Hand-over after the customer visit.

The customer is a specialist maker of linear motion units. It sells through dealers to builders of Cartesian robots for dispensing, soldering and handling. It wants a ball screw linear module, sold without a motor, about 1,000 a year in small lots.

**What it must do**
- Stroke 500 mm at 500 mm/s.
- Carry 30 kg lying level, centred on the carriage, with the centre of mass up to 50 mm above the mounting face. Some units stand upright with 8 kg.
- Push 300 N steadily along the stroke.
- Return to a taught point within 0.02 mm, approached from the same side.
- Survive 30 kg coasting into either end at 500 mm/s with the motor's power off.

**What it must fit**
- The user's 200 W servo: 60 mm square flange, 50 mm pilot, four M5 screws on a 70 mm circle, keyed shaft 14 mm across and 30 mm long. It gives 0.64 N m rated, 1.9 N m peak, at 3,000 rpm.
- At most 140 mm wide and 75 mm high, motor included. The load may be longer than the carriage and must pass over both ends and the motor.
- At most 7.5 kg without motor, because one axis often rides on another.
- A 24 V controller, which needs a home signal and a signal at each end of travel. A broken lead must stop the axis.

**Where it works**
- Indoors, 10 to 40 °C, with dust and some solder smoke, two shifts a day.
- There is no cover for now, but leave room for a thin fixed one over the stroke.
- Dealers service it with hand tools. They must be able to grease it without dismantling and to change a signal lead.

**The maker**
It machines and assembles in its own shop. Its mill travels only 640 mm; anything longer goes on a slower router table.

**Design reasoning**

**One servo, 300 N and 500 mm/s**

The motor is given, so I start with the lead. At 3,000 rpm, a 10 mm lead driven directly gives 500 mm/s. The rated thrust is 2π × 0.64 × 0.9 / 0.010 = 362 N, and the peak is about 1,080 N. A 5 mm lead would need 6,000 rpm. A 20 mm lead would give only 181 N. So it is 10 mm at 1:1.

The screw is 16 mm across, with a 13.1 mm root under the ball track and about 660 mm between bearings. Taken as pinned at both ends, it whirls at 60 × π/(2 × 0.66²) × (0.0131/4) × 5,130 ≈ 3,600 rpm. A 12 mm screw with a root near 10 mm would whirl at about 2,800, below running speed. A rolled C7 screw is enough, since the brief asks for return to a taught point and not for absolute position.

**Rail and screw side by side**

With 75 mm of height I can't stack the screw on the guide. A floor of 13, a guide of 30 and a nut flange of 40 over its flats already make 83 mm. Two size 20 rails with the nut between them need 44 + 40 + 44 = 128 mm. Two 3 mm walls, and 11 mm a side for a carriage that reaches round them, make it 156. Two size 15 rails would fit, but they need two parallel seats on a channel longer than the mill's travel. I take one rail, 24.5 mm left of the middle, with the screw 20.5 mm right of it.

One block must then carry every moment. At peak thrust the load's centre of mass is 84 mm above the screw: 1,080 × 0.084 = 91 N m in pitch. The screw's offset from the middle adds 1,080 × 0.0205 = 22 N m in yaw. Catalogue static moments are about 100 N m for a size 15 block and 200 N m for a size 20, so size 15 is out. A second block would lengthen carriage, channel, rail and screw by some 78 mm and add over 1 kg, which breaks the mass limit.

The motor goes in line. Folded beside the channel, it would make 102 + 60 = 162 mm. The screw's axis is 33 mm up, so a 60 mm motor clears the bed by 3 mm and tops out at 63. I put the load's face at 67, on two wings outside the channel walls. The deck between them is at 53, which leaves 14 mm under the load for a cover. The deck slopes down beside the wings for the cover's edge.

**Channel and carriage**

Both are 6063-T6 extrusions. Cut from solid, the channel would start as 102 × 41.5 × 737 mm, or 8.4 kg, and end as about 2.5. The die gives walls, trough and rib. Apart from holes, machining touches only what must be true: the underside first, then, standing on it, the rail's seat and shoulder and the seats of the two bearing blocks. At 737 mm it goes on the router table. The die leaves 1 mm of stock on the underside, rail seat and shoulder, more than the bow and twist.

The carriage, 88 mm long, has its nut holder under the deck. The holder's left face is the guide block's shoulder. The nut is 28 mm across in a 28.5 mm bore, so it finds the screw's line before its flange is tightened.

**Holding the screw**

The drive end has two 7001 angular contact bearings back to back in a milled 6061 housing. A steel retainer clamps the outer rings; two collars and an M12 × 1 locknut clamp the inner ones. When the thrust pulls on the retainer, each of its four M3 screws takes 1,080/4 = 270 N. Lip seals run on the collars on both sides.

The other end has one sealed 6000 bearing, free to slide in a plain bore. A screw 30 K warmer than at assembly grows 660 × 12e-6 × 30 = 0.24 mm.

A double disc coupling, 32 mm across and rated for 4 N m, joins motor and screw. Its packs are 8 mm apart and take 8 × tan 1° = 0.14 mm of offset. I estimate the worst stack of pilot, dowels and run-out at 0.13 mm. That is too close for an estimate: before release the tolerances must be summed, and the coupling lengthened if need be. The motor plate is dowelled to the housing for this, and the housing to the channel to align the screw. One dowel of each pair sits in a slot. The plate is 12 mm thick, which ends the 30 mm shaft 0.5 mm inside its hub. It stands 0.5 mm clear of channel and bed, so only the housing locates it.

**The last 10 mm at each end**

The stroke ends 10 mm before each bumper. A bent flag trips a slot sensor 1 mm outside the stroke, with 9 mm left. Screw and rotor add about 2.8 J to the load's 31.1 × 0.5²/2 = 3.9 J. At peak thrust, 6.7 J / 1,080 N = 6.2 mm stops it, plus 0.5 mm for each millisecond of delay.

With the power off, the bumper takes the 6.7 J. It is moulded in 95 Shore A polyurethane, 16 mm across and 20 long. I estimate 6.6 mm of squeeze and 2 kN, to be tested. At the near end the nut's screw heads would leave only 5 mm, so a 4 mm recess in the idle block makes it 9.

The sensors conduct while the beam is clear, so a broken lead reads as a limit. No wire moves. The near lead leaves through a grommet in the end plate. The far one is coiled beside the housing and leaves through a gland in the motor plate. Both end in keyed plugs whose contacts a pin releases, so a dealer can draw a lead out.

**Putting it together**

Rail and guide block go in first, then the complete drive end on its dowels, then the carriage. The screw, with its nut and floating bearing, enters from the open end, through the carriage and into the fixed bearings. Collar, locknut and coupling follow from behind, and the key through the housing's window. The idle block slides on over its bearing, so it can't drop onto dowels; a milled shoulder locates it instead. With the carriage at the near bumper, a straight driver through the idle block tightens the six flange screws, and this aligns the nut. Motor plate and end plate close the ends.

**Against the brief**

- **Stroke and speed:** met, 500 mm with each limit 1 mm outside it, and 500 mm/s at 3,000 rpm. That is five sixths of the whirling speed with pinned ends, just over the usual four fifths. But the bearing pair clamps the drive end, which raises it to 1.56 × 3,600 = 5,600 rpm.
- **Steady push:** not shown lying level: 362 N leaves 62 for seals and guide, whose drag must be worked out. Missed when an upright axis pushes upward with 8 kg on it: 362 − 89 = 273 N. No lead cures that at full speed, since (300 + 89) × 0.5 / 0.9 = 216 W is more than the servo's 200, so I ask the customer: are 273 N upward enough, or may upright units have a shorter lead, run slower and have the servo's peak torque capped to spare the guide?
- **30 kg level:** met on the guide's static rating. The worst case is peak thrust: 91 N m in pitch, 22 in yaw and 294 × 0.0245 = 7 in roll, together about 0.6 of the rating. In a crash, load and screw share the 2 kN, and the sum is much the same. Life over two shifts must first be worked out from the customer's duty cycle, then tested.
- **8 kg upright:** met for thrust, (8 + 1.1) × 9.81 = 89 N. The screw runs back under load, so the user's motor needs a brake.
- **Repeatability of 0.02 mm:** to be tested warm. Missed while the screw warms up, at 600 × 12e-6 × 3 K = 0.022 mm; I ask the customer whether a warm-up run will do, or it needs a linear scale.
- **Motor's face and shaft:** met, pilot 50, four M5 on 70, keyed bore 14.
- **Size:** met, 124 mm wide and 67 high.
- **Load over the ends:** met, 4 mm above the motor, if the motor is turned so that its plugs don't face up.
- **Mass:** met by estimate: channel 2.5, rail 1.4, screw and nut 1.2, carriage and guide block 0.8, the rest 0.9, so 6.8 kg.
- **Signals and broken lead:** met; the near sensor is both home and limit.
- **Coasting into the ends:** to be tested. The idle block is the weak spot. 2 kN at 38.5 mm above its seat, over 9 mm from screw to edge, is 8.6 kN on its M5 screws. The bumper sits beside the left one, which may take nearly all of it. That is more than the 8.2 kN proof load of class 8.8, so the three M5 × 50 block screws are class 12.9, with a proof load of 13.8 kN. They are blackened, since zinc plating can make so hard a screw brittle. But the left one's thread in the 6063 channel strips at about 76 mm² × 130 MPa = 9.9 kN, too near 8.6, so it needs a steel insert. Lengthwise the block is held by little but friction, 2 × 6 kN × 0.15 = 1.8 kN, so it may slip by the 0.25 mm of play in its holes, and the home sensor with it; it needs a pin fitted after alignment. The bumper also can't stop a servo that keeps pushing at peak torque from full speed: 6.7 J plus 1,080 N × 9 mm is 16 J, against an estimated 12. That stays open: the limit sensors prevent it if the controller ends the push before the bumper is reached, within 9/0.5 = 18 ms, which I ask the customer.
- **Temperature:** met for the screw, which is free to grow; the bumpers at 10 °C are to be tested.
- **Dust and smoke:** to be tested. The top is open, and the wipers and seals do all the work.
- **Room for a cover:** met, 14 mm between deck and load.
- **Service:** met for guide, screw and leads. Block and nut each have a nipple for a needle nozzle, and all screws take hand tools. The fixed bearings have no nipple; they keep the grease packed between their seals. If that grease can't be shown to outlast them, the housing needs a nipple.

design.py (build123d, millimetres) builds the pieces and their assembly, and ends with product, the parts list, where each made piece names the folder of its shop programs. Its other words: bodies: what moves as one, the first standing still; joins: how the copies of a body hold; joints: a tree, each at 0 in the pose drawn; flexible: thin and springy; stops: copies that meet at the end of a range; couples: gears, screws, belts and cables; cables: drawn only; order: each copy with the way it comes from, and how far; show: about six seconds of the product at work; stands: false if it is held, hung or bolted down; mounted: what a wall, door or bench holds; part_of: the larger machine; in_place: wound, tied or threaded where it sits; carries: the load of its use; yearly: how many are made in a year; spec: the ratings, loads, sizes and flows of such a product; drives: what moves each axis; tools: tool points with their payload; unit: two parts of one bought reducer or screw. Part 1 of 2:

FILE: design.py
"""Ball screw linear module: 102 mm wide, 500 mm stroke, one size 20 rail beside a 16 x 10 screw.

It is a bare axis: the user brings a 60 mm servo of 200 W. y runs from the end plate to the motor plate.
"""
import math

from build123d import *


# Screws and holes, by thread size. All screws but the sensors' go in with medium threadlocker.
PITCH = {3: 0.5, 4: 0.7, 5: 0.8, 12: 1.5}
CLEARANCE = {3: 3.4, 4: 4.5, 5: 5.5}  # ISO 273, medium
COUNTERBORE = {3: 6.5, 4: 8, 5: 9.5}
CAP_HEAD = {3: (5.5, 2.5), 4: (7, 3), 5: (8.5, 4)}  # ISO 4762: head, key
BUTTON_HEAD = {3: (5.7, 1.65, 2), 4: (7.6, 2.2, 2.5)}  # ISO 7380: head, height, key
DRILL_POINT = 140
RUN_OUT = 3  # pitches of drilled hole under a blind thread
BREAK = 0.3  # chamfer on small mouths and on edges
LEAD_IN = 0.5  # chamfer on seats, pilots and shaft ends
DOWEL_D, DOWEL_L = 4, 10  # ISO 2338 m6, pressed half way in
DOWEL_PRESS, DOWEL_SLIP = 3.98, 4.02  # stock reamers for the pressed half and for the free one
DOWEL_FLOAT = 1  # of each pair, one dowel meets a slot that is this much longer than wide
DOWEL_ROOM = 6  # depth of the hole that slips over a dowel
REAM_ROOM = 1  # drilled hole under a reamed one
PILOT_UNDER = 0.2  # its drill is this much under the nominal size
SKIM = 0.4  # stock on the milled faces of the carriage's extrusion
BASE_STOCK = 1  # and on the channel's underside, rail seat and shoulder: more than its bow and twist

# The two axes
RAIL_X, SCREW_X, SCREW_Z = -24.5, 20.5, 33
STROKE, OVERTRAVEL = 500, 10  # the rated stroke, and on to each bumper
SWITCH_MARGIN = 1  # each sensor trips this far outside the stroke; from 500 mm/s the servo then stops 30 kg in 7 mm
LEAD = 10
CARRIAGE_Y = 392

# Base channel
BASE_L, BASE_W, WALL_T, WALL_H = 737, 102, 3, 41.5
FLOOR_Z, LEDGE_Z, RAIL_Z, RIB_Z = 10, 12, 13, 16
RIB_W, GROOVE_W, GROOVE_GAP = 4, 3.5, 1
TROUGH_X = (-6, 2, 31, 37)  # the trough under the nut: left rim, floor, right rim
RELIEF_X, RELIEF_H = (2, 22), 4  # a relief in the underside leaves two milled pads to stand on
SEAT_Z, SEAT_W, SEAT_R, SEAT_MARGIN = 9.5, 95, 5.5, 6  # milled seats of the two bearing blocks
MOUNT_SPAN, MOUNT_Y, MOUNT_PITCH, MOUNT_ROWS = 86, 55, 100, 7  # M5 for the machine's screws
MOUNT_DOWEL_D, MOUNT_DOWEL_Y = 5, (75, 615)  # H7 for the machine's dowels, under the rail and true to its shoulder
END_SCREWS = [(-35, 5.5), (35, 5.5)]  # M4 of the end plate
END_THREAD = 10
SENSOR_ACCESS = 6.5  # holes in the left wall pass each sensor's lower screw and its driver

# Guide: HGR20 rail and HGH20CA block
RAIL_W, RAIL_H, RAIL_L, RAIL_Y, RAIL_PITCH, RAIL_END = 20, 17.5, 640, 25, 60, 20
RAIL_HOLE, RAIL_SINK, RAIL_WAIST = 6, 8.5, 15
RAIL_FLANK = (5, 7.5, 9.5, 12, 15)  # heights at which the flank turns
GUIDE_W, GUIDE_H, GUIDE_GAP, GUIDE_L, GUIDE_STEEL_L = 44, 30, 4.6, 77.5, 50.5
GUIDE_HOLES, GUIDE_THREAD, GUIDE_PLAY = (32, 36), 6, 0.05
END_SEAL_T, CAP_INSET, NIPPLE_DOWN = 2, 0.3, 6
CAP_SCREWS, CAP_THREAD = [(-17, 12), (17, 12)], 4  # M3 through seal and return cap
PORT_D, PORT_PITCH, PORT_DEPTH, NIPPLE_FLATS = 6, 0.75, 7, 7  # M6 grease ports
FUNNEL_D, FUNNEL_DEPTH = 6, 1.7  # DIN 3405 nipples: a needle nozzle reaches them under the deck
NIPPLE_HEX, PLUG_HEAD = 3, (8, 1.5, 3)  # the port plug's head, its height and key

# Carriage
CARRIAGE_L, CARRIAGE_W = 88, 124
DECK_T, DECK_EDGE_T, DECK_FLAT, DECK_SLOPE = 10, 6, 86, 8
WING_TOP, WING_T, WING_HEAD_W, WING_HEAD_H, WING_NECK_Z = 67, 6, 10, 8, 54
WING_SPAN, WING_ROWS, WING_THREAD, WING_DOWEL_D = 115, (-36, -16, 16, 36), 8, 5  # M4 and 5 H7 for the load
HOLDER_W, HOLDER_Z, HOLDER_CORNER = 47, 14.5, (6.5, 9.5)  # nut holder under the deck
HOLDER_CORE, HOLDER_DEPTH, HOLDER_THREAD = 26, 48, 12
HOLDER_BORE = 28.5  # the nut finds the screw's line in it, before its flange is tightened
DECK_SINK = 5.5

# Ball screw SFU1610, its nut to DIN 69051
SCREW_D, TRACK_R, BALL_CIRCLE = 16, 1.65, 16.4
NUT_D, NUT_L, FLANGE_D, FLANGE_T, FLANGE_FLATS, FLANGE_CIRCLE = 28, 57, 48, 10, 40, 38
FLANGE_ANGLES, NUT_PORT_ANGLE, NUT_PORT_PITCH = (0, 45, 135, 180, 225, 315), -22.5, 1
WIPER_D, WIPER_T, NUT_PLAY = 22, 4, 0.1
RETURN_D, RETURN_T, RETURNS = 9, 3, ((90, 20), (210, 33), (330, 46))  # ball returns: angle and place
SLIP = 0.02  # comes off the retainer's spigot and the nut's body
JOURNAL_D, LOCK_PITCH, STUB_D, STUB_L, TIP_D, TIP_L = 12, 1, 10, 10, 10, 11  # machined ends; journal and stub are h6
TIP_PRESS = 0.01  # the floating bearing's seat is m5
CLIP_GROOVE_D, CLIP_GROOVE_W, CLIP_T = 9.6, 1.1, 1  # DIN 471 for 10 mm
CLIP_D, CLIP_OFFSET, CLIP_LUG, CLIP_EYE, CLIP_SPLIT = 12.4, 0.4, 3.2, 1.5, 1.2

# Bearings: bore, inner ring, outer ring's bore, outside
BEARING_W = 8
FIXED_BEARING = (JOURNAL_D, 17.1, 23.5, 28)  # 7001, two back to back
IDLE_BEARING = (TIP_D, 15.1, 22, 26)  # 6000-2RS, sealed on both sides
IDLE_BEARING_Y = 5

# Idle block and drive housing. The housing is dowelled; the idle block slides on over its bearing, along a shoulder of the base.
BLOCK_LEFT, BLOCK_RIGHT, BLOCK_TOP, FOOT_RIGHT, FOOT_TOP = -20, 37.5, 56, 47, 26.5
IDLE_T, FRONT_T, WINDOW_L = 18, 22, 24
IDLE_FOOT_TOP = 21  # its screw's head stays under the driver of the nut's flange
FLANGE_ACCESS = 5  # five holes and a groove in the idle block pass that driver's 4 mm bit
HEAD_ROOM_R, HEAD_ROOM_DEPTH = 5.5, 4  # a recess takes the flange screws' heads while the bumper gives
WEB_TOP, WEB_R = 20, 8.5  # a low web ties its two walls together
BAY_R, HOOD_RIGHT = 19, 21  # the rear wall hoods the coupling, and is open to the right
SHOULDER_D = 21  # in housing and retainer, between the bearings and each seal
IDLE_HOLD_X, HOLD_X, FOOT_X, REAR_HOLD, HOLD_SINK = -5, -4, 42.5, (-7, 54), 5  # M5 into the base, heads flush except on the feet
HOUSING_DOWEL_X = (27, -13)  # round hole, slot
TOP_SCREW = (2, 43.5)  # M4 of the end plate

# Retainer, collars, locknut and coupling
RETAINER_W, RETAINER_T, RETAINER_R, RETAINER_HOLES, RETAINER_SINK, RETAINER_THREAD = 34, 5, 3, 25, 3, 8
SPIGOT_L, SEAL_SEAT = 2.5, 4
CLAMP_GAP = 0.5  # the flange stands clear, so that its screws squeeze even the narrowest pair of outer rings
SEAL_D, SEAL_T = 23, 3  # lip seal G 17x23x3, on each side of the bearings
SEAL_PRESS, LIP_PRESS = 0.2, 0.4  # on the diameter, in its seat and on its collar
COLLAR_D, COLLAR_L = 17, 6
LOCKNUT_FLATS, LOCKNUT_L, LOCKNUT_BEVEL, SET_SCREW_L = 22, 8, 30, 5
COUPLING_D, HUB_L = 32, 10
FLEX_GAP, SPACER_L = 2, 6  # two disc packs, 8 apart, take 0.14 mm of offset at 1 degree each
CLAMP_R, CLAMP_SEAT, SLIT_W, DISC_T, DISC_BOSS, DISC_BORE = 11, 3.5, 1, 0.5, 6, 16
MOTOR_SHAFT_D, MOTOR_SHAFT_L = 14, 30  # the servo's shaft and its key end inside their hub
KEYWAY = {STUB_D: (3, 1.4), MOTOR_SHAFT_D: (5, 2.3)}  # DIN 6885: width, and depth in the hub
KEY_L, KEY_SUNK = 8, 1.8

# Motor plate, for a 60 mm servo: pilot 50 H7, M5 on a 70 mm circle
MOTOR_PLATE_W, MOTOR_PLATE_H, MOTOR_PLATE_T, MOTOR_PLATE_R = 106, 63, 12, 1
PLATE_GAP = 0.5  # it seats on the housing alone, clear of the channel's end and of the machine's bed
PILOT_D, PILOT_DEPTH, MOTOR_CIRCLE, MOTOR_HOLE = 50, 4, 70, 36
PLATE_SCREWS, PLATE_SINK, PLATE_THREAD = [(-6, 17), (-15, 24), (-15, 42), (-6, 49)], 6.5, 8  # M4 into the housing
PLATE_DOWELS = [(-15, 15), (-15, 51)]  # round hole, slot
GLAND_AT, GLAND_M, GLAND_THREAD = (-34.5, 19), 12, 12  # M12 x 1.5
GLAND_HEX, GLAND_BORE, GLAND_CAP = (15, 3.5), 7, [(6, 5.5), (8.4, 5.5), (8.4, 16), (7.9, 17.2), (6, 22), (0, 22)]

# End plate, shaped for a cover
END_T, END_H, END_FLAT, EAR_W, EAR_Z = 2, 59, 78, 110, (36, 39, 52)
GROMMET_HOLE, GROMMET_D, GROMMET_LIP = 5, 7, 1.2

# Bumpers, 95 Shore A. The flat of each nose meets the middle of the deck's end face, and 9 mm are free before metal meets.
# The servo's peak thrust of 1,080 N squeezes one by 3.6 mm; 30 kg coasting in at 500 mm/s (6.7 J with screw and rotor) by 6.6 mm, with 2 kN.
BUMPER_X, BUMPER_D, BUMPER_L, BUMPER_R = -10, 16, 20, 3
BUMPER_BORE, BUMPER_FLOOR, BUMPER_DRAFT, BUMPER_THREAD = 6, 5, 1, 6.5  # a recessed M3

# Slot sensors (EE-SX671 pattern) and their flags
SENSOR_Z, SENSOR_SPAN, SENSOR_BACK, SENSOR_THREAD = 38, 19, 7, 6  # M3 holes, SENSOR_BACK behind the beam
SENSOR_RUN_OUT = 2  # pitches under their threads, which leaves a wall to the bumper's
BEAM_OUT = 1  # the beam stands this far before its block's face
SENSOR_EAR_T, SENSOR_EAR_W, SENSOR_HOLE = 3, 7, 3.2
SENSOR_BODY, SENSOR_FORK, SENSOR_SLOT = (17.5, 13.4, 7), (6, 15.5), 5
FLAG_X, FLAG_W, FLAG_T, FLAG_R, FLAG_HOLES, FLAG_RIM, FLAG_THREAD = -36.5, 15, 2, 2, 7.5, 4, 8
LEAD_D, LEAD_OUT = 3, 4  # the lead leaves LEAD_OUT above the sensor's seat
COIL_R, COIL_TURNS, COIL_PITCH = 10.5, 3, 3.5  # spare length of the far lead
TIE_W, TIE_T, TIE_HEAD = 2.5, 1, 4
PLUG_W, PLUG_H, PLUG_L, PLUG_PITCH = 10, 6, 16, 2.5  # JST SM, three poles

# What follows from these
DECK_Z = RAIL_Z + GUIDE_H
DECK_TOP = DECK_Z + DECK_T
RIB_X = RAIL_X + RAIL_W / 2
HOLDER_X = RAIL_X + GUIDE_W / 2
CAP_END = GUIDE_L / 2 - END_SEAL_T
PORT_Z = GUIDE_H - NIPPLE_DOWN
BUMPER_AT = (BUMPER_X, DECK_Z + DECK_T / 2)
HOUSING_Y = IDLE_T + 2 * (BUMPER_L + OVERTRAVEL) + STROKE + CARRIAGE_L
PLATE_Y = BASE_L + PLATE_GAP
MOTOR_FACE = PLATE_Y + MOTOR_PLATE_T
HOUSING_L = PLATE_Y - HOUSING_Y
REAR_Y = FRONT_T + WINDOW_L
FIXED_DEPTH = round(SPIGOT_L - CLAMP_GAP) + 2 * BEARING_W
FIXED_Y = HOUSING_Y + FIXED_DEPTH - 2 * BEARING_W
THREAD_Y = (IDLE_BEARING_Y + BEARING_W, FIXED_Y - COLLAR_L)
LOCKNUT_Y = HOUSING_Y + FIXED_DEPTH + COLLAR_L
COUPLING_Y = LOCKNUT_Y + LOCKNUT_L + LOCK_PITCH
COUPLING_L = 2 * (HUB_L + FLEX_GAP) + SPACER_L
JOURNAL_L = COUPLING_Y - THREAD_Y[1]
LOCK_THREAD_L = LOCKNUT_L + 3 * LOCK_PITCH
NUT_Y = CARRIAGE_Y - CARRIAGE_L / 2 - FLANGE_T
FLAG_Z = DECK_Z + DECK_T / 2
FLAG_DROP = FLAG_Z - SENSOR_Z
FLAG_L = BUMPER_L + OVERTRAVEL - SWITCH_MARGIN - BEAM_OUT
BEAM_Y = (IDLE_T + BEAM_OUT, HOUSING_Y - BEAM_OUT)
SENSOR_INSET = SENSOR_BACK - BEAM_OUT
LEAD_X = BLOCK_LEFT - LEAD_OUT
SENSOR_TAIL = SENSOR_BODY[0] - SENSOR_FORK[0] / 2
TRAVEL = (IDLE_T + BUMPER_L + CARRIAGE_L / 2 - CARRIAGE_Y, HOUSING_Y - BUMPER_L - CARRIAGE_L / 2 - CARRIAGE_Y)
assert MOTOR_FACE - MOTOR_SHAFT_L > COUPLING_Y + COUPLING_L - HUB_L


def grid(x, y, across, along):
    return [(x + i * across / 2, y + j * along / 2) for i, j in ((-1, -1), (1, -1), (1, 1), (-1, 1))]


def ring_of(x, y, d, angles):
    return [(x + d / 2 * math.cos(math.radians(a)), y + d / 2 * math.sin(math.radians(a))) for a in angles]


def mirrored(half):
    """A right half of corners, followed by its left half."""
    return [*half, *((-x, *rest) for x, *rest in reversed(half))]


RAIL_HOLES = [(RAIL_X, y) for y in range(RAIL_Y + RAIL_END, RAIL_Y + RAIL_L, RAIL_PITCH)]
MOUNT_HOLES = [(side * MOUNT_SPAN / 2, MOUNT_Y + k * MOUNT_PITCH) for side in (-1, 1) for k in range(MOUNT_ROWS)]
MOUNT_DOWELS = [(RAIL_X, y) for y in MOUNT_DOWEL_Y]
SEATS = [(BLOCK_LEFT, -SEAT_W, IDLE_T + SEAT_MARGIN), (-SEAT_W / 2, HOUSING_Y - SEAT_MARGIN, BASE_L + SEAT_W)]  # left rim, start, end
IDLE_HOLDS, IDLE_FOOT = [(IDLE_HOLD_X, IDLE_T / 2)], [(FOOT_X, IDLE_T / 2)]
HOUSING_HOLDS, HOUSING_FOOT = [(HOLD_X, FRONT_T / 2), REAR_HOLD], [(FOOT_X, FRONT_T / 2)]
HOUSING_DOWELS = [(x, FRONT_T / 2) for x in HOUSING_DOWEL_X]
BASE_HOLDS = IDLE_HOLDS + [(x, HOUSING_Y + y) for x, y in HOUSING_HOLDS]
BASE_FEET = IDLE_FOOT + [(x, HOUSING_Y + y) for x, y in HOUSING_FOOT]
BASE_DOWELS = [(x, HOUSING_Y + y) for x, y in HOUSING_DOWELS]
DECK_HOLES = grid(RAIL_X, 0, *GUIDE_HOLES)
WING_HOLES = [(side * WING_SPAN / 2, y) for side in (-1, 1) for y in WING_ROWS]
WING_DOWELS = [(side * WING_SPAN / 2, 0) for side in (-1, 1)]
NUT_HOLES = ring_of(SCREW_X, SCREW_Z, FLANGE_CIRCLE, FLANGE_ANGLES)
FLAG_SCREWS = [(FLAG_X + side * FLAG_HOLES / 2, FLAG_Z) for side in (-1, 1)]
RETAINER_SCREWS = grid(SCREW_X, SCREW_Z, RETAINER_HOLES, RETAINER_HOLES)
MOTOR_SCREWS = ring_of(SCREW_X, SCREW_Z, MOTOR_CIRCLE, (45, 135, 225, 315))
SENSOR_HEIGHTS = [SENSOR_Z + side * SENSOR_SPAN / 2 for side in (-1, 1)]
SENSOR_Y = (IDLE_T - SENSOR_INSET, HOUSING_Y + SENSOR_INSET)

# Outlines, as corners (x, z, radius)
GROOVE_X = RAIL_X - RAIL_W / 2 - GROOVE_GAP
BASE_SECTION = [
    (-BASE_W / 2, -BASE_STOCK, 0.5), (RELIEF_X[0], -BASE_STOCK, 0.5), (RELIEF_X[0], RELIEF_H, 2), (RELIEF_X[1], RELIEF_H, 2), (RELIEF_X[1], -BASE_STOCK, 0.5),
    (BASE_W / 2, -BASE_STOCK, 0.5), (BASE_W / 2, WALL_H, 1), (BASE_W / 2 - WALL_T, WALL_H, 1), (BASE_W / 2 - WALL_T, LEDGE_Z, 1.5),
    (TROUGH_X[3], LEDGE_Z, 3), (TROUGH_X[2], FLOOR_Z, 3), (TROUGH_X[1], FLOOR_Z, 3), (TROUGH_X[0], LEDGE_Z, 3),
    (RIB_X + RIB_W, LEDGE_Z, 1), (RIB_X + RIB_W, RIB_Z, 0.5), (RIB_X - BASE_STOCK, RIB_Z, 0.5), (RIB_X - BASE_STOCK, RAIL_Z + BASE_STOCK, 0.5),
    (GROOVE_X, RAIL_Z + BASE_STOCK, 0.5), (GROOVE_X, FLOOR_Z, 1), (GROOVE_X - GROOVE_W, FLOOR_Z, 1), (GROOVE_X - GROOVE_W, LEDGE_Z, 0.5),
    (WALL_T - BASE_W / 2, LEDGE_Z, 1.5), (WALL_T - BASE_W / 2, WALL_H, 1), (-BASE_W / 2, WALL_H, 1),
]
CARRIAGE_SECTION = [
    (-CARRIAGE_W / 2, DECK_Z - SKIM, SKIM), (HOLDER_X - SKIM, DECK_Z - SKIM, SKIM), (HOLDER_X - SKIM, HOLDER_Z + HOLDER_CORNER[1], 1),
    (HOLDER_X + HOLDER_CORNER[0], HOLDER_Z, 3), (HOLDER_X + HOLDER_W - HOLDER_CORNER[0], HOLDER_Z, 3), (HOLDER_X + HOLDER_W, HOLDER_Z + HOLDER_CORNER[1], 3),
    (HOLDER_X + HOLDER_W, DECK_Z, 1), (CARRIAGE_W / 2, DECK_Z, SKIM),
    *mirrored([
        (CARRIAGE_W / 2, WING_TOP + SKIM, SKIM), (CARRIAGE_W / 2 - WING_HEAD_W, WING_TOP + SKIM, SKIM), (CARRIAGE_W / 2 - WING_HEAD_W, WING_TOP - WING_HEAD_H, 1),
        (CARRIAGE_W / 2 - WING_T, WING_NECK_Z, 2), (CARRIAGE_W / 2 - WING_T, DECK_Z + DECK_EDGE_T, 1),
        (DECK_FLAT / 2 + DECK_SLOPE, DECK_Z + DECK_EDGE_T, 2), (DECK_FLAT / 2, DECK_TOP, 2),
    ]),
]
IDLE_OUTLINE, HOUSING_OUTLINE = (
    [(BLOCK_LEFT, SEAT_Z, 0), (FOOT_RIGHT, SEAT_Z, 0), (FOOT_RIGHT, foot, 0), (BLOCK_RIGHT, foot, 0), (BLOCK_RIGHT, BLOCK_TOP, 0), (BLOCK_LEFT, BLOCK_TOP, 0)]
    for foot in (IDLE_FOOT_TOP, FOOT_TOP)
)
WINDOW_OUTLINE = [(FRONT_T, BLOCK_TOP, 0), (FRONT_T, WEB_TOP, WEB_R), (REAR_Y, WEB_TOP, WEB_R), (REAR_Y, BLOCK_TOP, 0)]
MOTOR_PLATE_OUTLINE = mirrored([(MOTOR_PLATE_W / 2, PLATE_GAP, MOTOR_PLATE_R), (MOTOR_PLATE_W / 2, MOTOR_PLATE_H, MOTOR_PLATE_R)])
END_OUTLINE = mirrored([(BASE_W / 2, 0, 2), (BASE_W / 2, EAR_Z[0], 1), (EAR_W / 2, EAR_Z[1], 2), (EAR_W / 2, EAR_Z[2], 3), (END_FLAT / 2, END_H, 10)])
RETAINER_OUTLINE = [(x, y, RETAINER_R) for x, y in grid(0, 0, RETAINER_W, RETAINER_W)]

ON_PLANE = (Align.CENTER, Align.CENTER, Align.MIN)
UNDER_PLANE = (Align.CENTER, Align.CENTER, Align.MAX)


# Sketches, faces and holes that the pieces share


def across(y):
    """The plane across the module at y, with x and z as its axes. It faces the end plate."""
    return Plane.XZ.offset(-y)


def from_near(y, spots):
    return [Pos(x, y, z) * Rot(90, 0, 0) for x, z in spots]


def from_far(y, spots):
    return [Pos(x, y, z) * Rot(-90, 0, 0) for x, z in spots]


def from_above(z, spots):
    return [Pos(x, y, z) for x, y in spots]


def from_below(z, spots):
    return [Pos(x, y, z) * Rot(180, 0, 0) for x, y in spots]


def sensor_holes(y):
    return [Pos(BLOCK_LEFT, y, z) * Rot(0, -90, 0) for z in SENSOR_HEIGHTS]


def outline(plane, corners):
    """A sketch through corners (u, v, radius)."""
    with BuildSketch(plane) as sketch:
        Polygon(*[corner[:2] for corner in corners], align=None)
        for u, v, radius in corners:
            if radius:
                fillet(sketch.vertices().sort_by_distance((u, v, 0))[0], radius)
    return sketch.sketch


def half_section(points):
    """A sketch through (radius, z), to be revolved about z."""
    return outline(Plane.XZ, [(r, z, 0) for r, z in points])


def hexagon(plane, flats):
    with BuildSketch(plane) as sketch:
        RegularPolygon(flats / 2, 6, major_radius=False)
    return sketch.sketch


def point_length(d):
    return d / 2 / math.tan(math.radians(DRILL_POINT / 2))


def drilled(d, depth):
    Hole(d / 2, depth)
    with Locations((0, 0, -depth)):
        Cone(0, d / 2, point_length(d), align=UNDER_PLANE, mode=Mode.SUBTRACT)


def bored(d, depth, lead_in=LEAD_IN):
    Hole(d / 2, depth)
    Cone(d / 2, d / 2 + lead_in, lead_in, align=UNDER_PLANE, mode=Mode.SUBTRACT)


def tapped(m, depth, blind=True, run_out=RUN_OUT):
    bored(m, depth, BREAK)
    if blind:
        drilled(m - PITCH[m], depth + run_out * PITCH[m])


def reamed(d, depth):
    bored(d, depth, BREAK)
    drilled(round(d) - PILOT_UNDER, depth + REAM_ROOM)


def slot(plane, width):
    with BuildSketch(plane) as sketch:
        SlotCenterToCenter(DOWEL_FLOAT, width)
    return sketch.sketch


def slotted(plane, depth):
    """A dowel's slot under the plane, along its x, with a lead-in."""
    extrude(slot(plane, DOWEL_SLIP), -depth, mode=Mode.SUBTRACT)
    loft([slot(plane, DOWEL_SLIP + 2 * BREAK), slot(plane.offset(-BREAK), DOWEL_SLIP)], mode=Mode.SUBTRACT)


def counterbored(m, sink, depth):
    CounterBoreHole(CLEARANCE[m] / 2, COUNTERBORE[m] / 2, sink, depth)


# Made pieces. Those of the frame and the carriage keep the module's x and z.


def make_base():
    with BuildPart() as base:
        extrude(outline(across(0), BASE_SECTION), BASE_L, dir=(0, 1, 0))
        split(bisect_by=Plane.XY, keep=Keep.TOP)  # the underside is milled first, and every seat is cut from it
        with Locations((RIB_X, 0, RAIL_Z)):  # the rail's seat and shoulder
            Box(RAIL_W + 2 * GROOVE_GAP, BASE_L, RAIL_H, align=(Align.MAX, Align.MIN, Align.MIN), mode=Mode.SUBTRACT)
        with BuildSketch(Plane.XY.offset(SEAT_Z)):
            for left, start, end in SEATS:  # the near seat's left rim is the idle block's shoulder
                with Locations((left, start)):
                    RectangleRounded(SEAT_W / 2 - left, end - start, SEAT_R, align=Align.MIN)
        extrude(amount=WALL_H, mode=Mode.SUBTRACT)
        for z, spots in ((RAIL_Z, RAIL_HOLES), (SEAT_Z, BASE_HOLDS + BASE_FEET)):
            with Locations(from_above(z, spots)):
                tapped(5, z, blind=False)
        with Locations(from_below(0, MOUNT_HOLES)):
            tapped(5, LEDGE_Z, blind=False)
        with Locations(from_above(SEAT_Z, BASE_DOWELS)):
            reamed(DOWEL_PRESS, DOWEL_L / 2)
        with Locations(from_below(0, MOUNT_DOWELS)):
            bored(MOUNT_DOWEL_D, RAIL_Z, BREAK)
        with Locations(from_near(0, END_SCREWS)):
            tapped(4, END_THREAD)
        with Locations([Pos(-BASE_W / 2, y, SENSOR_HEIGHTS[0]) * Rot(0, -90, 0) for y in SENSOR_Y]):
            Hole(SENSOR_ACCESS / 2, WALL_T)
    return base.part


def make_carriage():
    near, far = -CARRIAGE_L / 2, CARRIAGE_L / 2
    with BuildPart() as carriage:
        extrude(outline(across(near), CARRIAGE_SECTION), CARRIAGE_L, dir=(0, 1, 0))
        with Locations((HOLDER_X, 0, DECK_Z)):  # the guide block's seat and shoulder
            Box(CARRIAGE_W, CARRIAGE_L, DECK_Z, align=(Align.MAX, Align.CENTER, Align.MAX), mode=Mode.SUBTRACT)
        split(bisect_by=Plane.XY.offset(WING_TOP), keep=Keep.BOTTOM)
        with Locations(from_near(near, [(SCREW_X, SCREW_Z)])):
            Hole(HOLDER_CORE / 2, CARRIAGE_L)
            bored(HOLDER_BORE, HOLDER_DEPTH)
        with Locations(from_near(near, NUT_HOLES)):
            tapped(5, HOLDER_THREAD)
        with Locations(from_near(near, FLAG_SCREWS) + from_far(far, FLAG_SCREWS)):
            tapped(3, FLAG_THREAD)
        with Locations(from_above(DECK_TOP, DECK_HOLES)):
            counterbored(5, DECK_SINK, DECK_T)
        with Locations(from_above(WING_TOP, WING_HOLES)):
            tapped(4, WING_THREAD)
        with Locations(from_above(WING_TOP, WING_DOWELS)):
            reamed(WING_DOWEL_D, WING_THREAD)
    return carriage.part


def block_holes(holds, foot, foot_top, sensor_y):
    """What both bearing blocks have: screws to the base, and a sensor's threads."""
    with Locations(from_above(BLOCK_TOP, holds)):
        counterbored(5, HOLD_SINK, BLOCK_TOP - SEAT_Z)
    with Locations(from_above(foot_top, foot)):
        Hole(CLEARANCE[5] / 2, foot_top - SEAT_Z)
    with Locations(sensor_holes(sensor_y)):
        tapped(3, SENSOR_THREAD, run_out=SENSOR_RUN_OUT)


def make_idle_block():
    with BuildPart() as block:
        extrude(outline(across(0), IDLE_OUTLINE), IDLE_T, dir=(0, 1, 0))
        with BuildSketch(across(IDLE_T)):
            Polygon(*NUT_HOLES, align=None)
            offset(amount=HEAD_ROOM_R)
        extrude(amount=HEAD_ROOM_DEPTH, mode=Mode.SUBTRACT)
        with Locations(from_near(0, NUT_HOLES)):
            bored(FLANGE_ACCESS, IDLE_T, BREAK)
        with Locations(from_far(IDLE_T - HEAD_ROOM_DEPTH, [(SCREW_X, SCREW_Z)])):  # the bearing floats in a plain H7 bore
            bored(IDLE_BEARING[3], IDLE_T)
        with Locations(from_near(0, [(SCREW_X, SCREW_Z)])):
            bored(IDLE_BEARING[3], IDLE_T / 2)
        with Locations(from_far(IDLE_T, [BUMPER_AT])):
            tapped(3, BUMPER_THREAD)
        with Locations(from_near(0, [TOP_SCREW])):
            tapped(4, END_THREAD)
        block_holes(IDLE_HOLDS, IDLE_FOOT, IDLE_FOOT_TOP, SENSOR_Y[0])
    return block.part


def make_drive_housing():
    with BuildPart() as housing:
        extrude(outline(across(0), HOUSING_OUTLINE), FRONT_T, dir=(0, 1, 0))
        with Locations((BLOCK_LEFT, FRONT_T, SEAT_Z)):
            Box(HOOD_RIGHT - BLOCK_LEFT, HOUSING_L - FRONT_T, BLOCK_TOP - SEAT_Z, align=Align.MIN)
        extrude(outline(Plane.YZ.offset(BLOCK_LEFT), WINDOW_OUTLINE), HOOD_RIGHT - BLOCK_LEFT, dir=(1, 0, 0), mode=Mode.SUBTRACT)
        with Locations(from_far(HOUSING_L, [(SCREW_X, SCREW_Z)])):  # room for the locknut and the coupling
            Hole(BAY_R, HOUSING_L - FRONT_T)
        with Locations(from_near(0, [(SCREW_X, SCREW_Z)])):
            bored(FIXED_BEARING[3], FIXED_DEPTH)
            Hole(SHOULDER_D / 2, FRONT_T)
        with Locations(from_far(FRONT_T, [(SCREW_X, SCREW_Z)])):  # the rear seal's seat
            bored(SEAL_D, SEAL_T)
        with Locations(from_near(0, RETAINER_SCREWS)):
            tapped(3, RETAINER_THREAD)
        with Locations(from_near(0, [BUMPER_AT])):
            tapped(3, BUMPER_THREAD)
        with Locations(from_far(HOUSING_L, PLATE_SCREWS)):
            tapped(4, PLATE_THREAD)
        with Locations(from_far(HOUSING_L, PLATE_DOWELS)):
            reamed(DOWEL_PRESS, DOWEL_L / 2)
        with Locations(from_below(SEAT_Z, HOUSING_DOWELS[:1])):
            reamed(DOWEL_SLIP, DOWEL_ROOM)
        slotted(Plane(from_below(SEAT_Z, HOUSING_DOWELS)[1]), DOWEL_ROOM)
        block_holes(HOUSING_HOLDS, HOUSING_FOOT, FOOT_TOP, SENSOR_INSET)
    return housing.part


def make_motor_plate():
    with BuildPart() as plate:
        extrude(outline(across(0), MOTOR_PLATE_OUTLINE), MOTOR_PLATE_T, dir=(0, 1, 0))
        with Locations(from_far(MOTOR_PLATE_T, [(SCREW_X, SCREW_Z)])):
            bored(PILOT_D, PILOT_DEPTH)
            Hole(MOTOR_HOLE / 2, MOTOR_PLATE_T)
        with Locations(from_far(MOTOR_PLATE_T, MOTOR_SCREWS)):
            tapped(5, MOTOR_PLATE_T, blind=False)
        with Locations(from_far(MOTOR_PLATE_T, [GLAND_AT])):
            tapped(GLAND_M, MOTOR_PLATE_T, blind=False)
        with Locations(from_far(MOTOR_PLATE_T, PLATE_SCREWS)):
            counterbored(4, PLATE_SINK, MOTOR_PLATE_T)
        with Locations(from_near(0, PLATE_DOWELS[:1])):
            bored(DOWEL_SLIP, MOTOR_PLATE_T, BREAK)
        slotted(Plane(from_near(0, PLATE_DOWELS)[1] * Rot(0, 0, 90)), MOTOR_PLATE_T)
    return plate.part


def make_end_plate():
    with BuildPart() as plate:
        extrude(outline(across(0), END_OUTLINE), END_T, dir=(0, -1, 0))
        with Locations(from_far(0, [*END_SCREWS, TOP_SCREW])):
            Hole(CLEARANCE[4] / 2, END_T)
        with Locations(from_far(0, [(LEAD_X, SENSOR_Z)])):
            Hole(GROMMET_HOLE / 2, END_T)
    return plate.part


def make_retainer():
    """Its flange lies on z = 0, and the spigot below it clamps the outer rings."""
    with BuildPart() as retainer:
        extrude(outline(Plane.XY, RETAINER_OUTLINE), RETAINER_T)
        Cylinder((FIXED_BEARING[3] - SLIP) / 2, SPIGOT_L, align=UNDER_PLANE)
        chamfer(retainer.edges().sort_by(Axis.Z)[0], BREAK)
        with Locations((0, 0, RETAINER_T)):
            bored(SEAL_D, SEAL_SEAT)
            Hole(SHOULDER_D / 2, RETAINER_T + SPIGOT_L)
            with GridLocations(RETAINER_HOLES, RETAINER_HOLES, 2, 2):
                counterbored(3, RETAINER_SINK, RETAINER_T)
    return retainer.part


def make_collar():
    with BuildPart() as collar:
        Cylinder(COLLAR_D / 2, COLLAR_L, align=ON_PLANE)
        Hole(JOURNAL_D / 2)
        chamfer(collar.edges().filter_by(GeomType.CIRCLE), BREAK)
    return collar.part


def make_locknut():
    """M12 x 1, from hexagon bar, locked by an M4 set screw."""
    bore, face, rim = JOURNAL_D / 2, LOCKNUT_FLATS / 2 - LEAD_IN, LOCKNUT_FLATS / 2 + 2
    drop = (rim - face) * math.tan(math.radians(LOCKNUT_BEVEL))
    with BuildPart() as nut:
        revolve(half_section([
            (bore, BREAK), (bore + BREAK, 0), (face, 0), (rim, drop), (rim, LOCKNUT_L - drop), (face, LOCKNUT_L), (bore + BREAK, LOCKNUT_L), (bore, LOCKNUT_L - BREAK),
        ]))
        extrude(hexagon(Plane.XY, LOCKNUT_FLATS), LOCKNUT_L, mode=Mode.INTERSECT)
        with Locations(from_far(LOCKNUT_FLATS / 2, [(0, LOCKNUT_L / 2)])):
            tapped(4, LOCKNUT_FLATS / 2, blind=False)
    return nut.part


def make_bumper():
    slope = math.tan(math.radians(BUMPER_DRAFT))
    hole, sink = CLEARANCE[3] / 2, BUMPER_BORE / 2
    with BuildPart() as bumper:
        revolve(outline(Plane.XZ, [
            (hole, 0, 0), (BUMPER_D / 2, 0, 0), (BUMPER_D / 2 - slope * BUMPER_L, BUMPER_L, BUMPER_R),
            (sink + slope * (BUMPER_L - BUMPER_FLOOR), BUMPER_L, LEAD_IN), (sink, BUMPER_FLOOR, 0), (hole + slope * BUMPER_FLOOR, BUMPER_FLOOR, 0),
        ]))
    return bumper.part


def make_flag():
    """Its leg lies on y = 0, its screws are at z = 0, and its blade points to -y."""
    low = -FLAG_DROP - FLAG_T / 2
    with BuildPart() as flag:
        extrude(outline(Plane.YZ, [
            (0, FLAG_RIM, 0), (-FLAG_T, FLAG_RIM, 0), (-FLAG_T, low + FLAG_T, FLAG_R), (-FLAG_L, low + FLAG_T, 0), (-FLAG_L, low, 0), (0, low, FLAG_R + FLAG_T),
        ]), FLAG_W / 2, both=True)
        fillet(flag.edges().filter_by(Axis.Z).group_by(Axis.Y)[0] + flag.edges().filter_by(Axis.Y).group_by(Axis.Z)[-1], FLAG_R)
        with Locations(from_far(0, [(side * FLAG_HOLES / 2, 0) for side in (-1, 1)])):
            Hole(CLEARANCE[3] / 2, FLAG_T)
    return flag.part


# Bought: the guide. The origin lies in the rail's underside.


def rail_section(y, play=0):
    foot, low, high, under, over = RAIL_FLANK
    side, waist = RAIL_W / 2 + play, RAIL_WAIST / 2 + play
    return outline(across(y), mirrored([
        (side - LEAD_IN, 0, 0), (side, LEAD_IN, 0), (side, foot + play, 0), (waist, low + play, 1), (waist, high - play, 2),
        (side, under - play, 0), (side, over + play, 0), (waist + 1, over + 1 + play, 1), (waist + 0.5, RAIL_H + play, 0),
    ]))


def make_rail():
    with BuildPart() as rail:
        extrude(rail_section(0), RAIL_L, dir=(0, 1, 0))
        with Locations([(0, y - RAIL_Y, RAIL_H) for _, y in RAIL_HOLES]):
            CounterBoreHole(RAIL_HOLE / 2, COUNTERBORE[5] / 2, RAIL_SINK, RAIL_H)
    return rail.part


def saddle(start, length, inset):
    """A length of the guide block, astride the rail."""
    extrude(outline(across(start), mirrored([(GUIDE_W / 2 - inset, GUIDE_GAP, LEAD_IN), (GUIDE_W / 2 - inset, GUIDE_H - inset, LEAD_IN)])), length, dir=(0, 1, 0))
    extrude(rail_section(start, GUIDE_PLAY), length, dir=(0, 1, 0), mode=Mode.SUBTRACT)


def make_guide_block():
    with BuildPart() as block:
        saddle(-GUIDE_STEEL_L / 2, GUIDE_STEEL_L, 0)
        with Locations((0, 0, GUIDE_H)), GridLocations(*GUIDE_HOLES, 2, 2):
            tapped(5, GUIDE_THREAD)
        with Locations(from_near(-GUIDE_STEEL_L / 2, CAP_SCREWS) + from_far(GUIDE_STEEL_L / 2, CAP_SCREWS)):
            tapped(3, CAP_THREAD)
    return block.part


def make_return_cap():
    with BuildPart() as cap:
        saddle(GUIDE_STEEL_L / 2, CAP_END - GUIDE_STEEL_L / 2, CAP_INSET)
        with Locations(from_far(CAP_END, [(0, PORT_Z)])):
            Hole(PORT_D / 2, PORT_DEPTH)
        with Locations(from_far(CAP_END, CAP_SCREWS)):
            Hole(CLEARANCE[3] / 2)
    return cap.part


def make_end_seal():
    with BuildPart() as seal:
        saddle(CAP_END, END_SEAL_T, CAP_INSET)
        with Locations(from_far(GUIDE_L / 2, [(0, PORT_Z)])):
            Hole(PORT_D / 2, END_SEAL_T)
        with Locations(from_far(GUIDE_L / 2, CAP_SCREWS)):
            Hole(CLEARANCE[3] / 2)
    return seal.part


def funnel(z):
    with Locations((0, 0, z)):
        Cone(0, FUNNEL_D / 2, FUNNEL_DEPTH, align=UNDER_PLANE, mode=Mode.SUBTRACT)


def make_block_nipple():
    with BuildPart() as nipple:
        Cylinder(PORT_D / 2, PORT_DEPTH, align=UNDER_PLANE)
        extrude(hexagon(Plane.XY, NIPPLE_FLATS), NIPPLE_HEX)
        funnel(NIPPLE_HEX)
    return nipple.part


def make_port_plug():
    head, height, key = PLUG_HEAD
    with BuildPart() as plug:
        Cylinder(PORT_D / 2, PORT_DEPTH, align=UNDER_PLANE)
        Cylinder(head / 2, height, align=ON_PLANE)
        extrude(hexagon(Plane.XY.offset(height), key), -key, mode=Mode.SUBTRACT)
    return plug.part


# Bought: the ball screw and its bearings. z is the screw's axis, toward the motor.


KEY_SEAT = Pos(0, STUB_D / 2 - KEY_SUNK, COUPLING_Y + HUB_L / 2 - THREAD_Y[0]) * Rot(-90, 0, 0)


def make_key():
    width = KEYWAY[STUB_D][0]
    with BuildPart() as key:
        with BuildSketch():
            SlotOverall(KEY_L, width, rotation=90)
        extrude(amount=width)
    return key.part


def make_ball_screw():
    """The ball track runs from z = 0; the journals are machined at both ends."""
    length = THREAD_Y[1] - THREAD_Y[0]
    journal, stub, seat = length + JOURNAL_L, length + JOURNAL_L + STUB_L, (TIP_D + TIP_PRESS) / 2
    with BuildPart() as turn:
        with BuildSketch(Plane.XZ), Locations((BALL_CIRCLE / 2, 0)):
            Circle(TRACK_R)
        sweep(path=Edge.make_helix(LEAD, LEAD, BALL_CIRCLE / 2), is_frenet=True)
    with BuildPart() as screw:
        Cylinder(SCREW_D / 2, length, rotation=(0, 0, 90), align=ON_PLANE)
        with Locations([(0, 0, z) for z in range(-LEAD // 2, length + LEAD // 2, LEAD)]):
            add(turn.part, mode=Mode.SUBTRACT)
        revolve(half_section([
            (0, 0), (seat, 0), (seat, -BEARING_W), (CLIP_GROOVE_D / 2, -BEARING_W), (CLIP_GROOVE_D / 2, -BEARING_W - CLIP_GROOVE_W),
            (TIP_D / 2, -BEARING_W - CLIP_GROOVE_W), (TIP_D / 2, LEAD_IN - TIP_L), (TIP_D / 2 - LEAD_IN, -TIP_L), (0, -TIP_L),
        ]))
        revolve(half_section([
            (0, length), (JOURNAL_D / 2, length), (JOURNAL_D / 2, journal - LEAD_IN), (JOURNAL_D / 2 - LEAD_IN, journal),
            (STUB_D / 2, journal), (STUB_D / 2, stub - LEAD_IN), (STUB_D / 2 - LEAD_IN, stub), (0, stub),
        ]))
        with Locations(KEY_SEAT):
            add(make_key(), mode=Mode.SUBTRACT)
    return screw.part


def radial(angle, radius, z):
    """A place on a round piece, with its own z pointing outward."""
    return Rot(0, 0, angle) * Pos(radius, 0, z) * Rot(0, 90, 0)


NUT_PORT = radial(NUT_PORT_ANGLE, FLANGE_D / 2, FLANGE_T / 2)
RETURN_PLACES = [radial(angle, NUT_D / 2 - LEAD_IN, z) for angle, z in RETURNS]


def make_ball_nut():
    with BuildPart() as nut:
        Cylinder(FLANGE_D / 2, FLANGE_T, align=ON_PLANE)
        chamfer(nut.edges().filter_by(GeomType.CIRCLE), LEAD_IN)
        Box(FLANGE_D, FLANGE_FLATS, FLANGE_T, align=ON_PLANE, mode=Mode.INTERSECT)
        Cylinder((NUT_D - SLIP) / 2, NUT_L, align=ON_PLANE)
        chamfer(nut.edges().sort_by(Axis.Z)[-1], LEAD_IN)
        Hole((SCREW_D + NUT_PLAY) / 2)
        with Locations(Rot(180, 0, 0), Pos(0, 0, NUT_L)):
            Hole(WIPER_D / 2, WIPER_T)
        with Locations(ring_of(0, 0, FLANGE_CIRCLE, FLANGE_ANGLES)):
            Hole(CLEARANCE[5] / 2)
        with Locations(NUT_PORT):
            Hole(PORT_D / 2, PORT_DEPTH + 2)
        with Locations(RETURN_PLACES), Locations((0, 0, LEAD_IN)):
            Hole(RETURN_D / 2, RETURN_T + LEAD_IN)
    return nut.part


def make_ball_return():
    with BuildPart() as plug:
        Cylinder(RETURN_D / 2, RETURN_T, align=UNDER_PLANE)
        chamfer(plug.edges().sort_by(Axis.Z)[-1], 1)
    return plug.part


def make_wiper():
    with BuildPart() as wiper:
        Cylinder(WIPER_D / 2, WIPER_T, align=ON_PLANE)
        Hole((SCREW_D + NUT_PLAY) / 2)
    return wiper.part


def make_nut_nipple():
    """An elbow, so that a grease gun reaches it beside the rail."""
    with BuildPart() as nipple:
        Box(NIPPLE_FLATS, NIPPLE_FLATS, NIPPLE_FLATS)
        funnel(NIPPLE_FLATS / 2)
        with Locations(Rot(0, -90, 0) * Pos(0, 0, -NIPPLE_FLATS / 2)):
            Cylinder(PORT_D / 2, PORT_DEPTH, align=UNDER_PLANE)
    return nipple.part


def make_inner_ring(sizes):
    with BuildPart() as ring:
        Cylinder(sizes[1] / 2, BEARING_W, align=ON_PLANE)
        Hole(sizes[0] / 2)
    return ring.part


def make_outer_ring(sizes):
    # One piece with its balls, cage and any seals
    inner, rim, outer = sizes[1] / 2 + 0.05, sizes[2] / 2, sizes[3] / 2
    with BuildPart() as ring:
        revolve(half_section([(inner, BREAK), (rim, BREAK), (rim, 0), (outer, 0), (outer, BEARING_W), (rim, BEARING_W), (rim, BEARING_W - BREAK), (inner, BEARING_W - BREAK)]))
    return ring.part


def make_circlip():
    with BuildPart() as clip:
        with BuildSketch():
            with Locations((0, -CLIP_OFFSET)):
                Circle(CLIP_D / 2)
            with Locations((0, CLIP_D / 2)), GridLocations(CLIP_LUG + CLIP_SPLIT / 2, 0, 2, 1):
                Circle(CLIP_LUG / 2)
                Circle(CLIP_EYE / 2, mode=Mode.SUBTRACT)
            Circle(CLIP_GROOVE_D / 2, mode=Mode.SUBTRACT)
            Rectangle(CLIP_SPLIT, TIP_D, align=(Align.CENTER, Align.MIN), mode=Mode.SUBTRACT)
        extrude(amount=CLIP_T)
    return clip.part


def make_lip_seal():
    shaft, lip, seat = COLLAR_D / 2, (COLLAR_D - LIP_PRESS) / 2, (SEAL_D + SEAL_PRESS) / 2
    with BuildPart() as seal:
        revolve(half_section([
            (shaft + 0.5, 0), (seat, 0), (seat, SEAL_T), (seat - 1, SEAL_T), (seat - 1, 1), (shaft + 1.2, 1), (shaft + 0.6, SEAL_T - 0.5), (lip, SEAL_T - 0.5), (lip, SEAL_T - 1),
        ]))
    return seal.part


CLAMP_SCREW = Pos(CLAMP_R, CLAMP_SEAT, HUB_L / 2) * Rot(-90, 0, 0)


def make_hub(bore):
    width, depth = KEYWAY[bore]
    with BuildPart() as hub:
        Cylinder(COUPLING_D / 2, HUB_L, align=ON_PLANE)
        Hole(bore / 2)
        chamfer(hub.edges().filter_by(GeomType.CIRCLE), BREAK)
        Box(COUPLING_D, SLIT_W, HUB_L, align=(Align.MIN, Align.CENTER, Align.MIN), mode=Mode.SUBTRACT)
        Box(width, bore / 2 + depth, HUB_L, align=(Align.CENTER, Align.MIN, Align.MIN), mode=Mode.SUBTRACT)
        with Locations(CLAMP_SCREW):
            Cylinder(COUNTERBORE[3] / 2, COUPLING_D, align=ON_PLANE, mode=Mode.SUBTRACT)
            Hole(CLEARANCE[3] / 2, CLAMP_SEAT)
            Hole(3 / 2, COUPLING_D)
    return hub.part


def make_disc_pack():
    """Spring discs, bolted at two places to a hub and at two to the spacer."""
    with BuildPart() as pack:
        Cylinder(COUPLING_D / 2 - 1, DISC_T)
        Hole(DISC_BORE / 2)
        with PolarLocations(CLAMP_R + 1, 2, start_angle=45):
            Cylinder(DISC_BOSS / 2, FLEX_GAP / 2, align=UNDER_PLANE)
        with PolarLocations(CLAMP_R + 1, 2, start_angle=135):
            Cylinder(DISC_BOSS / 2, FLEX_GAP / 2, align=ON_PLANE)
    return pack.part


def make_coupling_spacer():
    with BuildPart() as spacer:
        Cylinder(COUPLING_D / 2, SPACER_L)
        Hole(DISC_BORE / 2)
        chamfer(spacer.edges().filter_by(GeomType.CIRCLE), BREAK)
    return spacer.part


# Bought: sensors, and what their leads pass


def make_sensor():
    """It sits on x = 0, its beam is at y = 0, and its lead leaves toward +y."""
    length, width, thick = SENSOR_BODY
    corner = (Align.MAX, Align.MIN, Align.CENTER)
    with BuildPart() as sensor:
        with Locations((0, -SENSOR_FORK[0] / 2, 0)):
            Box(thick, length, width, align=corner)
            Box(SENSOR_FORK[1], SENSOR_FORK[0], width, align=corner)
        with Locations((-thick, -SENSOR_FORK[0] / 2, 0)):
            Box(SENSOR_FORK[1], SENSOR_FORK[0], SENSOR_SLOT, align=corner, mode=Mode.SUBTRACT)
        with BuildSketch(Plane.YZ), Locations((SENSOR_BACK, 0)):
            SlotCenterToCenter(SENSOR_SPAN, SENSOR_EAR_W, rotation=90)
            with GridLocations(0, SENSOR_SPAN, 1, 2):
                Circle(SENSOR_HOLE / 2, mode=Mode.SUBTRACT)
        extrude(amount=-SENSOR_EAR_T)
    return sensor.part


def make_grommet():
    bore, neck, lip = LEAD_D / 2, GROMMET_HOLE / 2, GROMMET_D / 2
    with BuildPart() as grommet:
        revolve(outline(Plane.XZ, [
            (bore, -GROMMET_LIP, 0), (lip, -GROMMET_LIP, 0.8), (lip, 0, 0), (neck, 0, 0), (neck, END_T, 0), (lip, END_T, 0), (lip, END_T + GROMMET_LIP, 0.8), (bore, END_T + GROMMET_LIP, 0),
        ]))
    return grommet.part


def make_gland():
    with BuildPart() as gland:
        revolve(half_section([(0, -GLAND_THREAD), (GLAND_M / 2, -GLAND_THREAD), *GLAND_CAP]))
        extrude(hexagon(Plane.XY, GLAND_HEX[0]), GLAND_HEX[1])
        Hole(GLAND_BORE / 2, GLAND_THREAD)
        Hole(LEAD_D / 2)
    return gland.part


def make_cable_tie():
    """Drawn round the turns of the coil, which pass it along x."""
    span = (COIL_TURNS - 1) * COIL_PITCH
    with BuildPart() as tie:
        with BuildSketch(Plane.YZ):
            SlotCenterToCenter(span, LEAD_D + 2 * TIE_T)
            with Locations((0, LEAD_D / 2)):
                Rectangle(TIE_HEAD, TIE_HEAD - TIE_T, align=(Align.CENTER, Align.MIN))
            SlotCenterToCenter(span, LEAD_D, mode=Mode.SUBTRACT)
        extrude(amount=TIE_W / 2, both=True)
    return tie.part


def make_relief_tie():
    """Drawn round one lead, which passes it along z. It stops on the grommet when the lead is pulled."""
    with BuildPart() as tie:
        with BuildSketch():
            Circle(LEAD_D / 2 + TIE_T)
            with Locations((0, (LEAD_D + TIE_T) / 2)):
                Rectangle(TIE_HEAD, TIE_HEAD - TIE_T, align=(Align.CENTER, Align.MIN))
            Circle(LEAD_D / 2, mode=Mode.SUBTRACT)
        extrude(amount=TIE_W)
    return tie.part


def make_plug():
    """It lies on z = 0; the lead enters at y = 0, and the latch on top keys it."""
    with BuildPart() as plug:
        Box(PLUG_W, PLUG_L, PLUG_H, align=(Align.CENTER, Align.MIN, Align.MIN))
        with Locations((0, PLUG_L / 2, PLUG_H)):
            Box(PLUG_PITCH, PLUG_L / 2, 1.5, align=ON_PLANE)
        with Locations(from_far(PLUG_L, [(k * PLUG_PITCH, PLUG_H / 2) for k in (-1, 0, 1)])):
            Box(1.6, 2.4, PLUG_L / 2, align=UNDER_PLANE, mode=Mode.SUBTRACT)
    return plug.part


# Bought: screws and dowels


def shank(m, length):
    tip = 0.12 * m
    return [(0, -length), (m / 2 - tip, -length), (m / 2, tip - length), (m / 2, 0)]


def make_cap_screw(m, length):
    head, key = CAP_HEAD[m]
    with BuildPart() as screw:
        revolve(half_section([*shank(m, length), (head / 2, 0), (head / 2, 0.9 * m), (head / 2 - 0.08 * m, m), (0, m)]))
        extrude(hexagon(Plane.XY.offset(m), key), -0.55 * m, mode=Mode.SUBTRACT)
    return screw.part


def make_button_screw(m, length):
    head, height, key = BUTTON_HEAD[m]
    with BuildPart() as screw:
        with BuildSketch(Plane.XZ):
            with BuildLine():
                Polyline((0.2 * head, height), (0, height), *shank(m, length), (head / 2, 0), (head / 2, 0.15 * height))
                RadiusArc((head / 2, 0.15 * height), (0.2 * head, height), -0.6 * head)
            make_face()
        revolve()
        extrude(hexagon(Plane.XY.offset(height), key), -0.6 * height, mode=Mode.SUBTRACT)
    return screw.part


def make_set_screw():
    """M4, with a brass tip that spares the thread under it."""
    with BuildPart() as screw:
        revolve(half_section([(0, -SET_SCREW_L), (1.25, -SET_SCREW_L), (1.25, 1 - SET_SCREW_L), (2, 1.5 - SET_SCREW_L), (2, 0), (0, 0)]))
        extrude(hexagon(Plane.XY, 2), -2, mode=Mode.SUBTRACT)
    return screw.part


def make_dowel():
    with BuildPart() as dowel:
        Cylinder(DOWEL_D / 2, DOWEL_L, align=ON_PLANE)
        chamfer(dowel.edges().filter_by(GeomType.CIRCLE), 0.4)
    return dowel.part


# Where things stand


def on_screw(y):
    """A place on the screw's axis: z points to the motor, and y up."""
    return Location(Plane((SCREW_X, y, SCREW_Z), x_dir=(-1, 0, 0), z_dir=(0, 1, 0)))

AT_CARRIAGE, AT_HOUSING = Pos(0, CARRIAGE_Y, 0), Pos(0, HOUSING_Y, 0)
AT_GUIDE, AT_NUT = Pos(RAIL_X, CARRIAGE_Y, RAIL_Z), on_screw(NUT_Y)
HALF_TURN, OVER = Rot(0, 0, 180), Rot(180, 0, 0)
GUIDE_PORT = from_far(GUIDE_L / 2, [(0, PORT_Z)])[0]
AT_RETAINER = on_screw(HOUSING_Y - CLAMP_GAP) * OVER
AT_HUBS = (on_screw(COUPLING_Y), on_screw(COUPLING_Y + COUPLING_L - HUB_L))
AT_SPACER = on_screw(COUPLING_Y + COUPLING_L / 2)
AT_BUMPERS = from_far(IDLE_T, [BUMPER_AT]) + from_near(HOUSING_Y, [BUMPER_AT])
CARRIAGE_ENDS = (CARRIAGE_Y - CARRIAGE_L / 2, CARRIAGE_Y + CARRIAGE_L / 2)
COIL_AT = (GLAND_AT[0], BEAM_Y[1] + SENSOR_TAIL + COIL_R, SENSOR_Z - COIL_R)
NEAR_PLUG, FAR_PLUG = (LEAD_X, -40, 0), (GLAND_AT[0], MOTOR_FACE + 55, 0)

if __name__ == "__main__":
    dowel, collar, bumper, flag, sensor, plug = make_dowel(), make_collar(), make_bumper(), make_flag(), make_sensor(), make_plug()
    cap, end_seal, wiper, ball_return, lip_seal = make_return_cap(), make_end_seal(), make_wiper(), make_ball_return(), make_lip_seal()
    fixed_inner, fixed_outer, disc_pack = make_inner_ring(FIXED_BEARING), make_outer_ring(FIXED_BEARING), make_disc_pack()
    m3x8, m3x10, m4x12 = make_cap_screw(3, 8), make_cap_screw(3, 10), make_cap_screw(4, 12)
    m5x10, m5x20, m5x25, m5x50 = make_cap_screw(5, 10), make_cap_screw(5, 20), make_cap_screw(5, 25), make_cap_screw(5, 50)
    button_m3x8, button_m3x16, button_m4x10 = make_button_screw(3, 8), make_button_screw(3, 16), make_button_screw(4, 10)
    assembly = Compound(children=[
        Pos(0, 0, 0) * make_base(),  # Base-1
        Pos(0, 0, 0) * make_idle_block(),  # Idle block-1
        AT_HOUSING * make_drive_housing(),  # Drive housing-1
        *[at * dowel for at in from_above(SEAT_Z - DOWEL_L / 2, BASE_DOWELS) + from_far(PLATE_Y - DOWEL_L / 2, PLATE_DOWELS)],  # Dowel
        *[at * m5x50 for at in from_above(BLOCK_TOP - HOLD_SINK, BASE_HOLDS)],  # Block screw
        AT_HOUSING * from_above(FOOT_TOP, HOUSING_FOOT)[0] * m5x25,  # Foot screw-1
        from_above(IDLE_FOOT_TOP, IDLE_FOOT)[0] * m5x20,  # Idle foot screw-1
        Pos(0, PLATE_Y, 0) * make_motor_plate(),  # Motor plate-1
        *[at * m4x12 for at in from_far(MOTOR_FACE - PLATE_SINK, PLATE_SCREWS)],  # Motor plate screw
        Pos(0, 0, 0) * make_end_plate(),  # End plate-1
        *[at * button_m4x10 for at in from_near(-END_T, [*END_SCREWS, TOP_SCREW])],  # End plate screw
        Pos(RAIL_X, RAIL_Y, RAIL_Z) * make_rail(),  # Rail-1
        *[at * m5x20 for at in from_above(RAIL_Z + RAIL_H - RAIL_SINK, RAIL_HOLES)],  # Rail screw
        AT_GUIDE * make_guide_block(),  # Guide block-1
        *[at * cap for at in (AT_GUIDE, AT_GUIDE * HALF_TURN)],  # Return cap
        *[at * end_seal for at in (AT_GUIDE, AT_GUIDE * HALF_TURN)],  # End seal
        *[AT_GUIDE * at * button_m3x16 for at in from_far(GUIDE_L / 2, CAP_SCREWS) + from_near(-GUIDE_L / 2, CAP_SCREWS)],  # Seal screw
        AT_GUIDE * GUIDE_PORT * make_block_nipple(),  # Block nipple-1
        AT_GUIDE * HALF_TURN * GUIDE_PORT * make_port_plug(),  # Port plug-1
        AT_CARRIAGE * make_carriage(),  # Carriage-1
        *[AT_CARRIAGE * at * m5x10 for at in from_above(DECK_TOP - DECK_SINK, DECK_HOLES)],  # Deck screw
        on_screw(THREAD_Y[0]) * make_ball_screw(),  # Ball screw-1
        AT_NUT * make_ball_nut(),  # Ball nut-1
        *[AT_NUT * Pos(0, 0, z) * wiper for z in (0, NUT_L - WIPER_T)],  # Wiper
        *[AT_NUT * at * ball_return for at in RETURN_PLACES],  # Ball return
        AT_NUT * NUT_PORT * Pos(0, 0, NIPPLE_FLATS / 2) * Rot(0, 90, 0) * make_nut_nipple(),  # Nut nipple-1
        *[at * m5x20 for at in from_near(NUT_Y, NUT_HOLES)],  # Flange screw
        *[on_screw(FIXED_Y + k * BEARING_W) * fixed_inner for k in (0, 1)],  # Fixed bearing inner ring
        *[on_screw(FIXED_Y + k * BEARING_W) * fixed_outer for k in (0, 1)],  # Fixed bearing outer ring
        AT_RETAINER * make_retainer(),  # Retainer-1
        AT_RETAINER * Pos(0, 0, RETAINER_T - SEAL_SEAT + SEAL_T) * OVER * lip_seal,  # Lip seal-1
        on_screw(HOUSING_Y + FRONT_T) * OVER * lip_seal,  # Lip seal-2
        *[at * m3x8 for at in from_near(HOUSING_Y - CLAMP_GAP - RETAINER_T + RETAINER_SINK, RETAINER_SCREWS)],  # Retainer screw
        *[on_screw(y) * collar for y in (THREAD_Y[1], LOCKNUT_Y - COLLAR_L)],  # Collar
        on_screw(LOCKNUT_Y) * make_locknut(),  # Locknut-1
        Pos(SCREW_X, LOCKNUT_Y + LOCKNUT_L / 2, SCREW_Z + JOURNAL_D / 2 + SET_SCREW_L) * make_set_screw(),  # Set screw-1
        on_screw(THREAD_Y[0]) * KEY_SEAT * make_key(),  # Key-1
        AT_HUBS[0] * make_hub(STUB_D),  # Screw hub-1
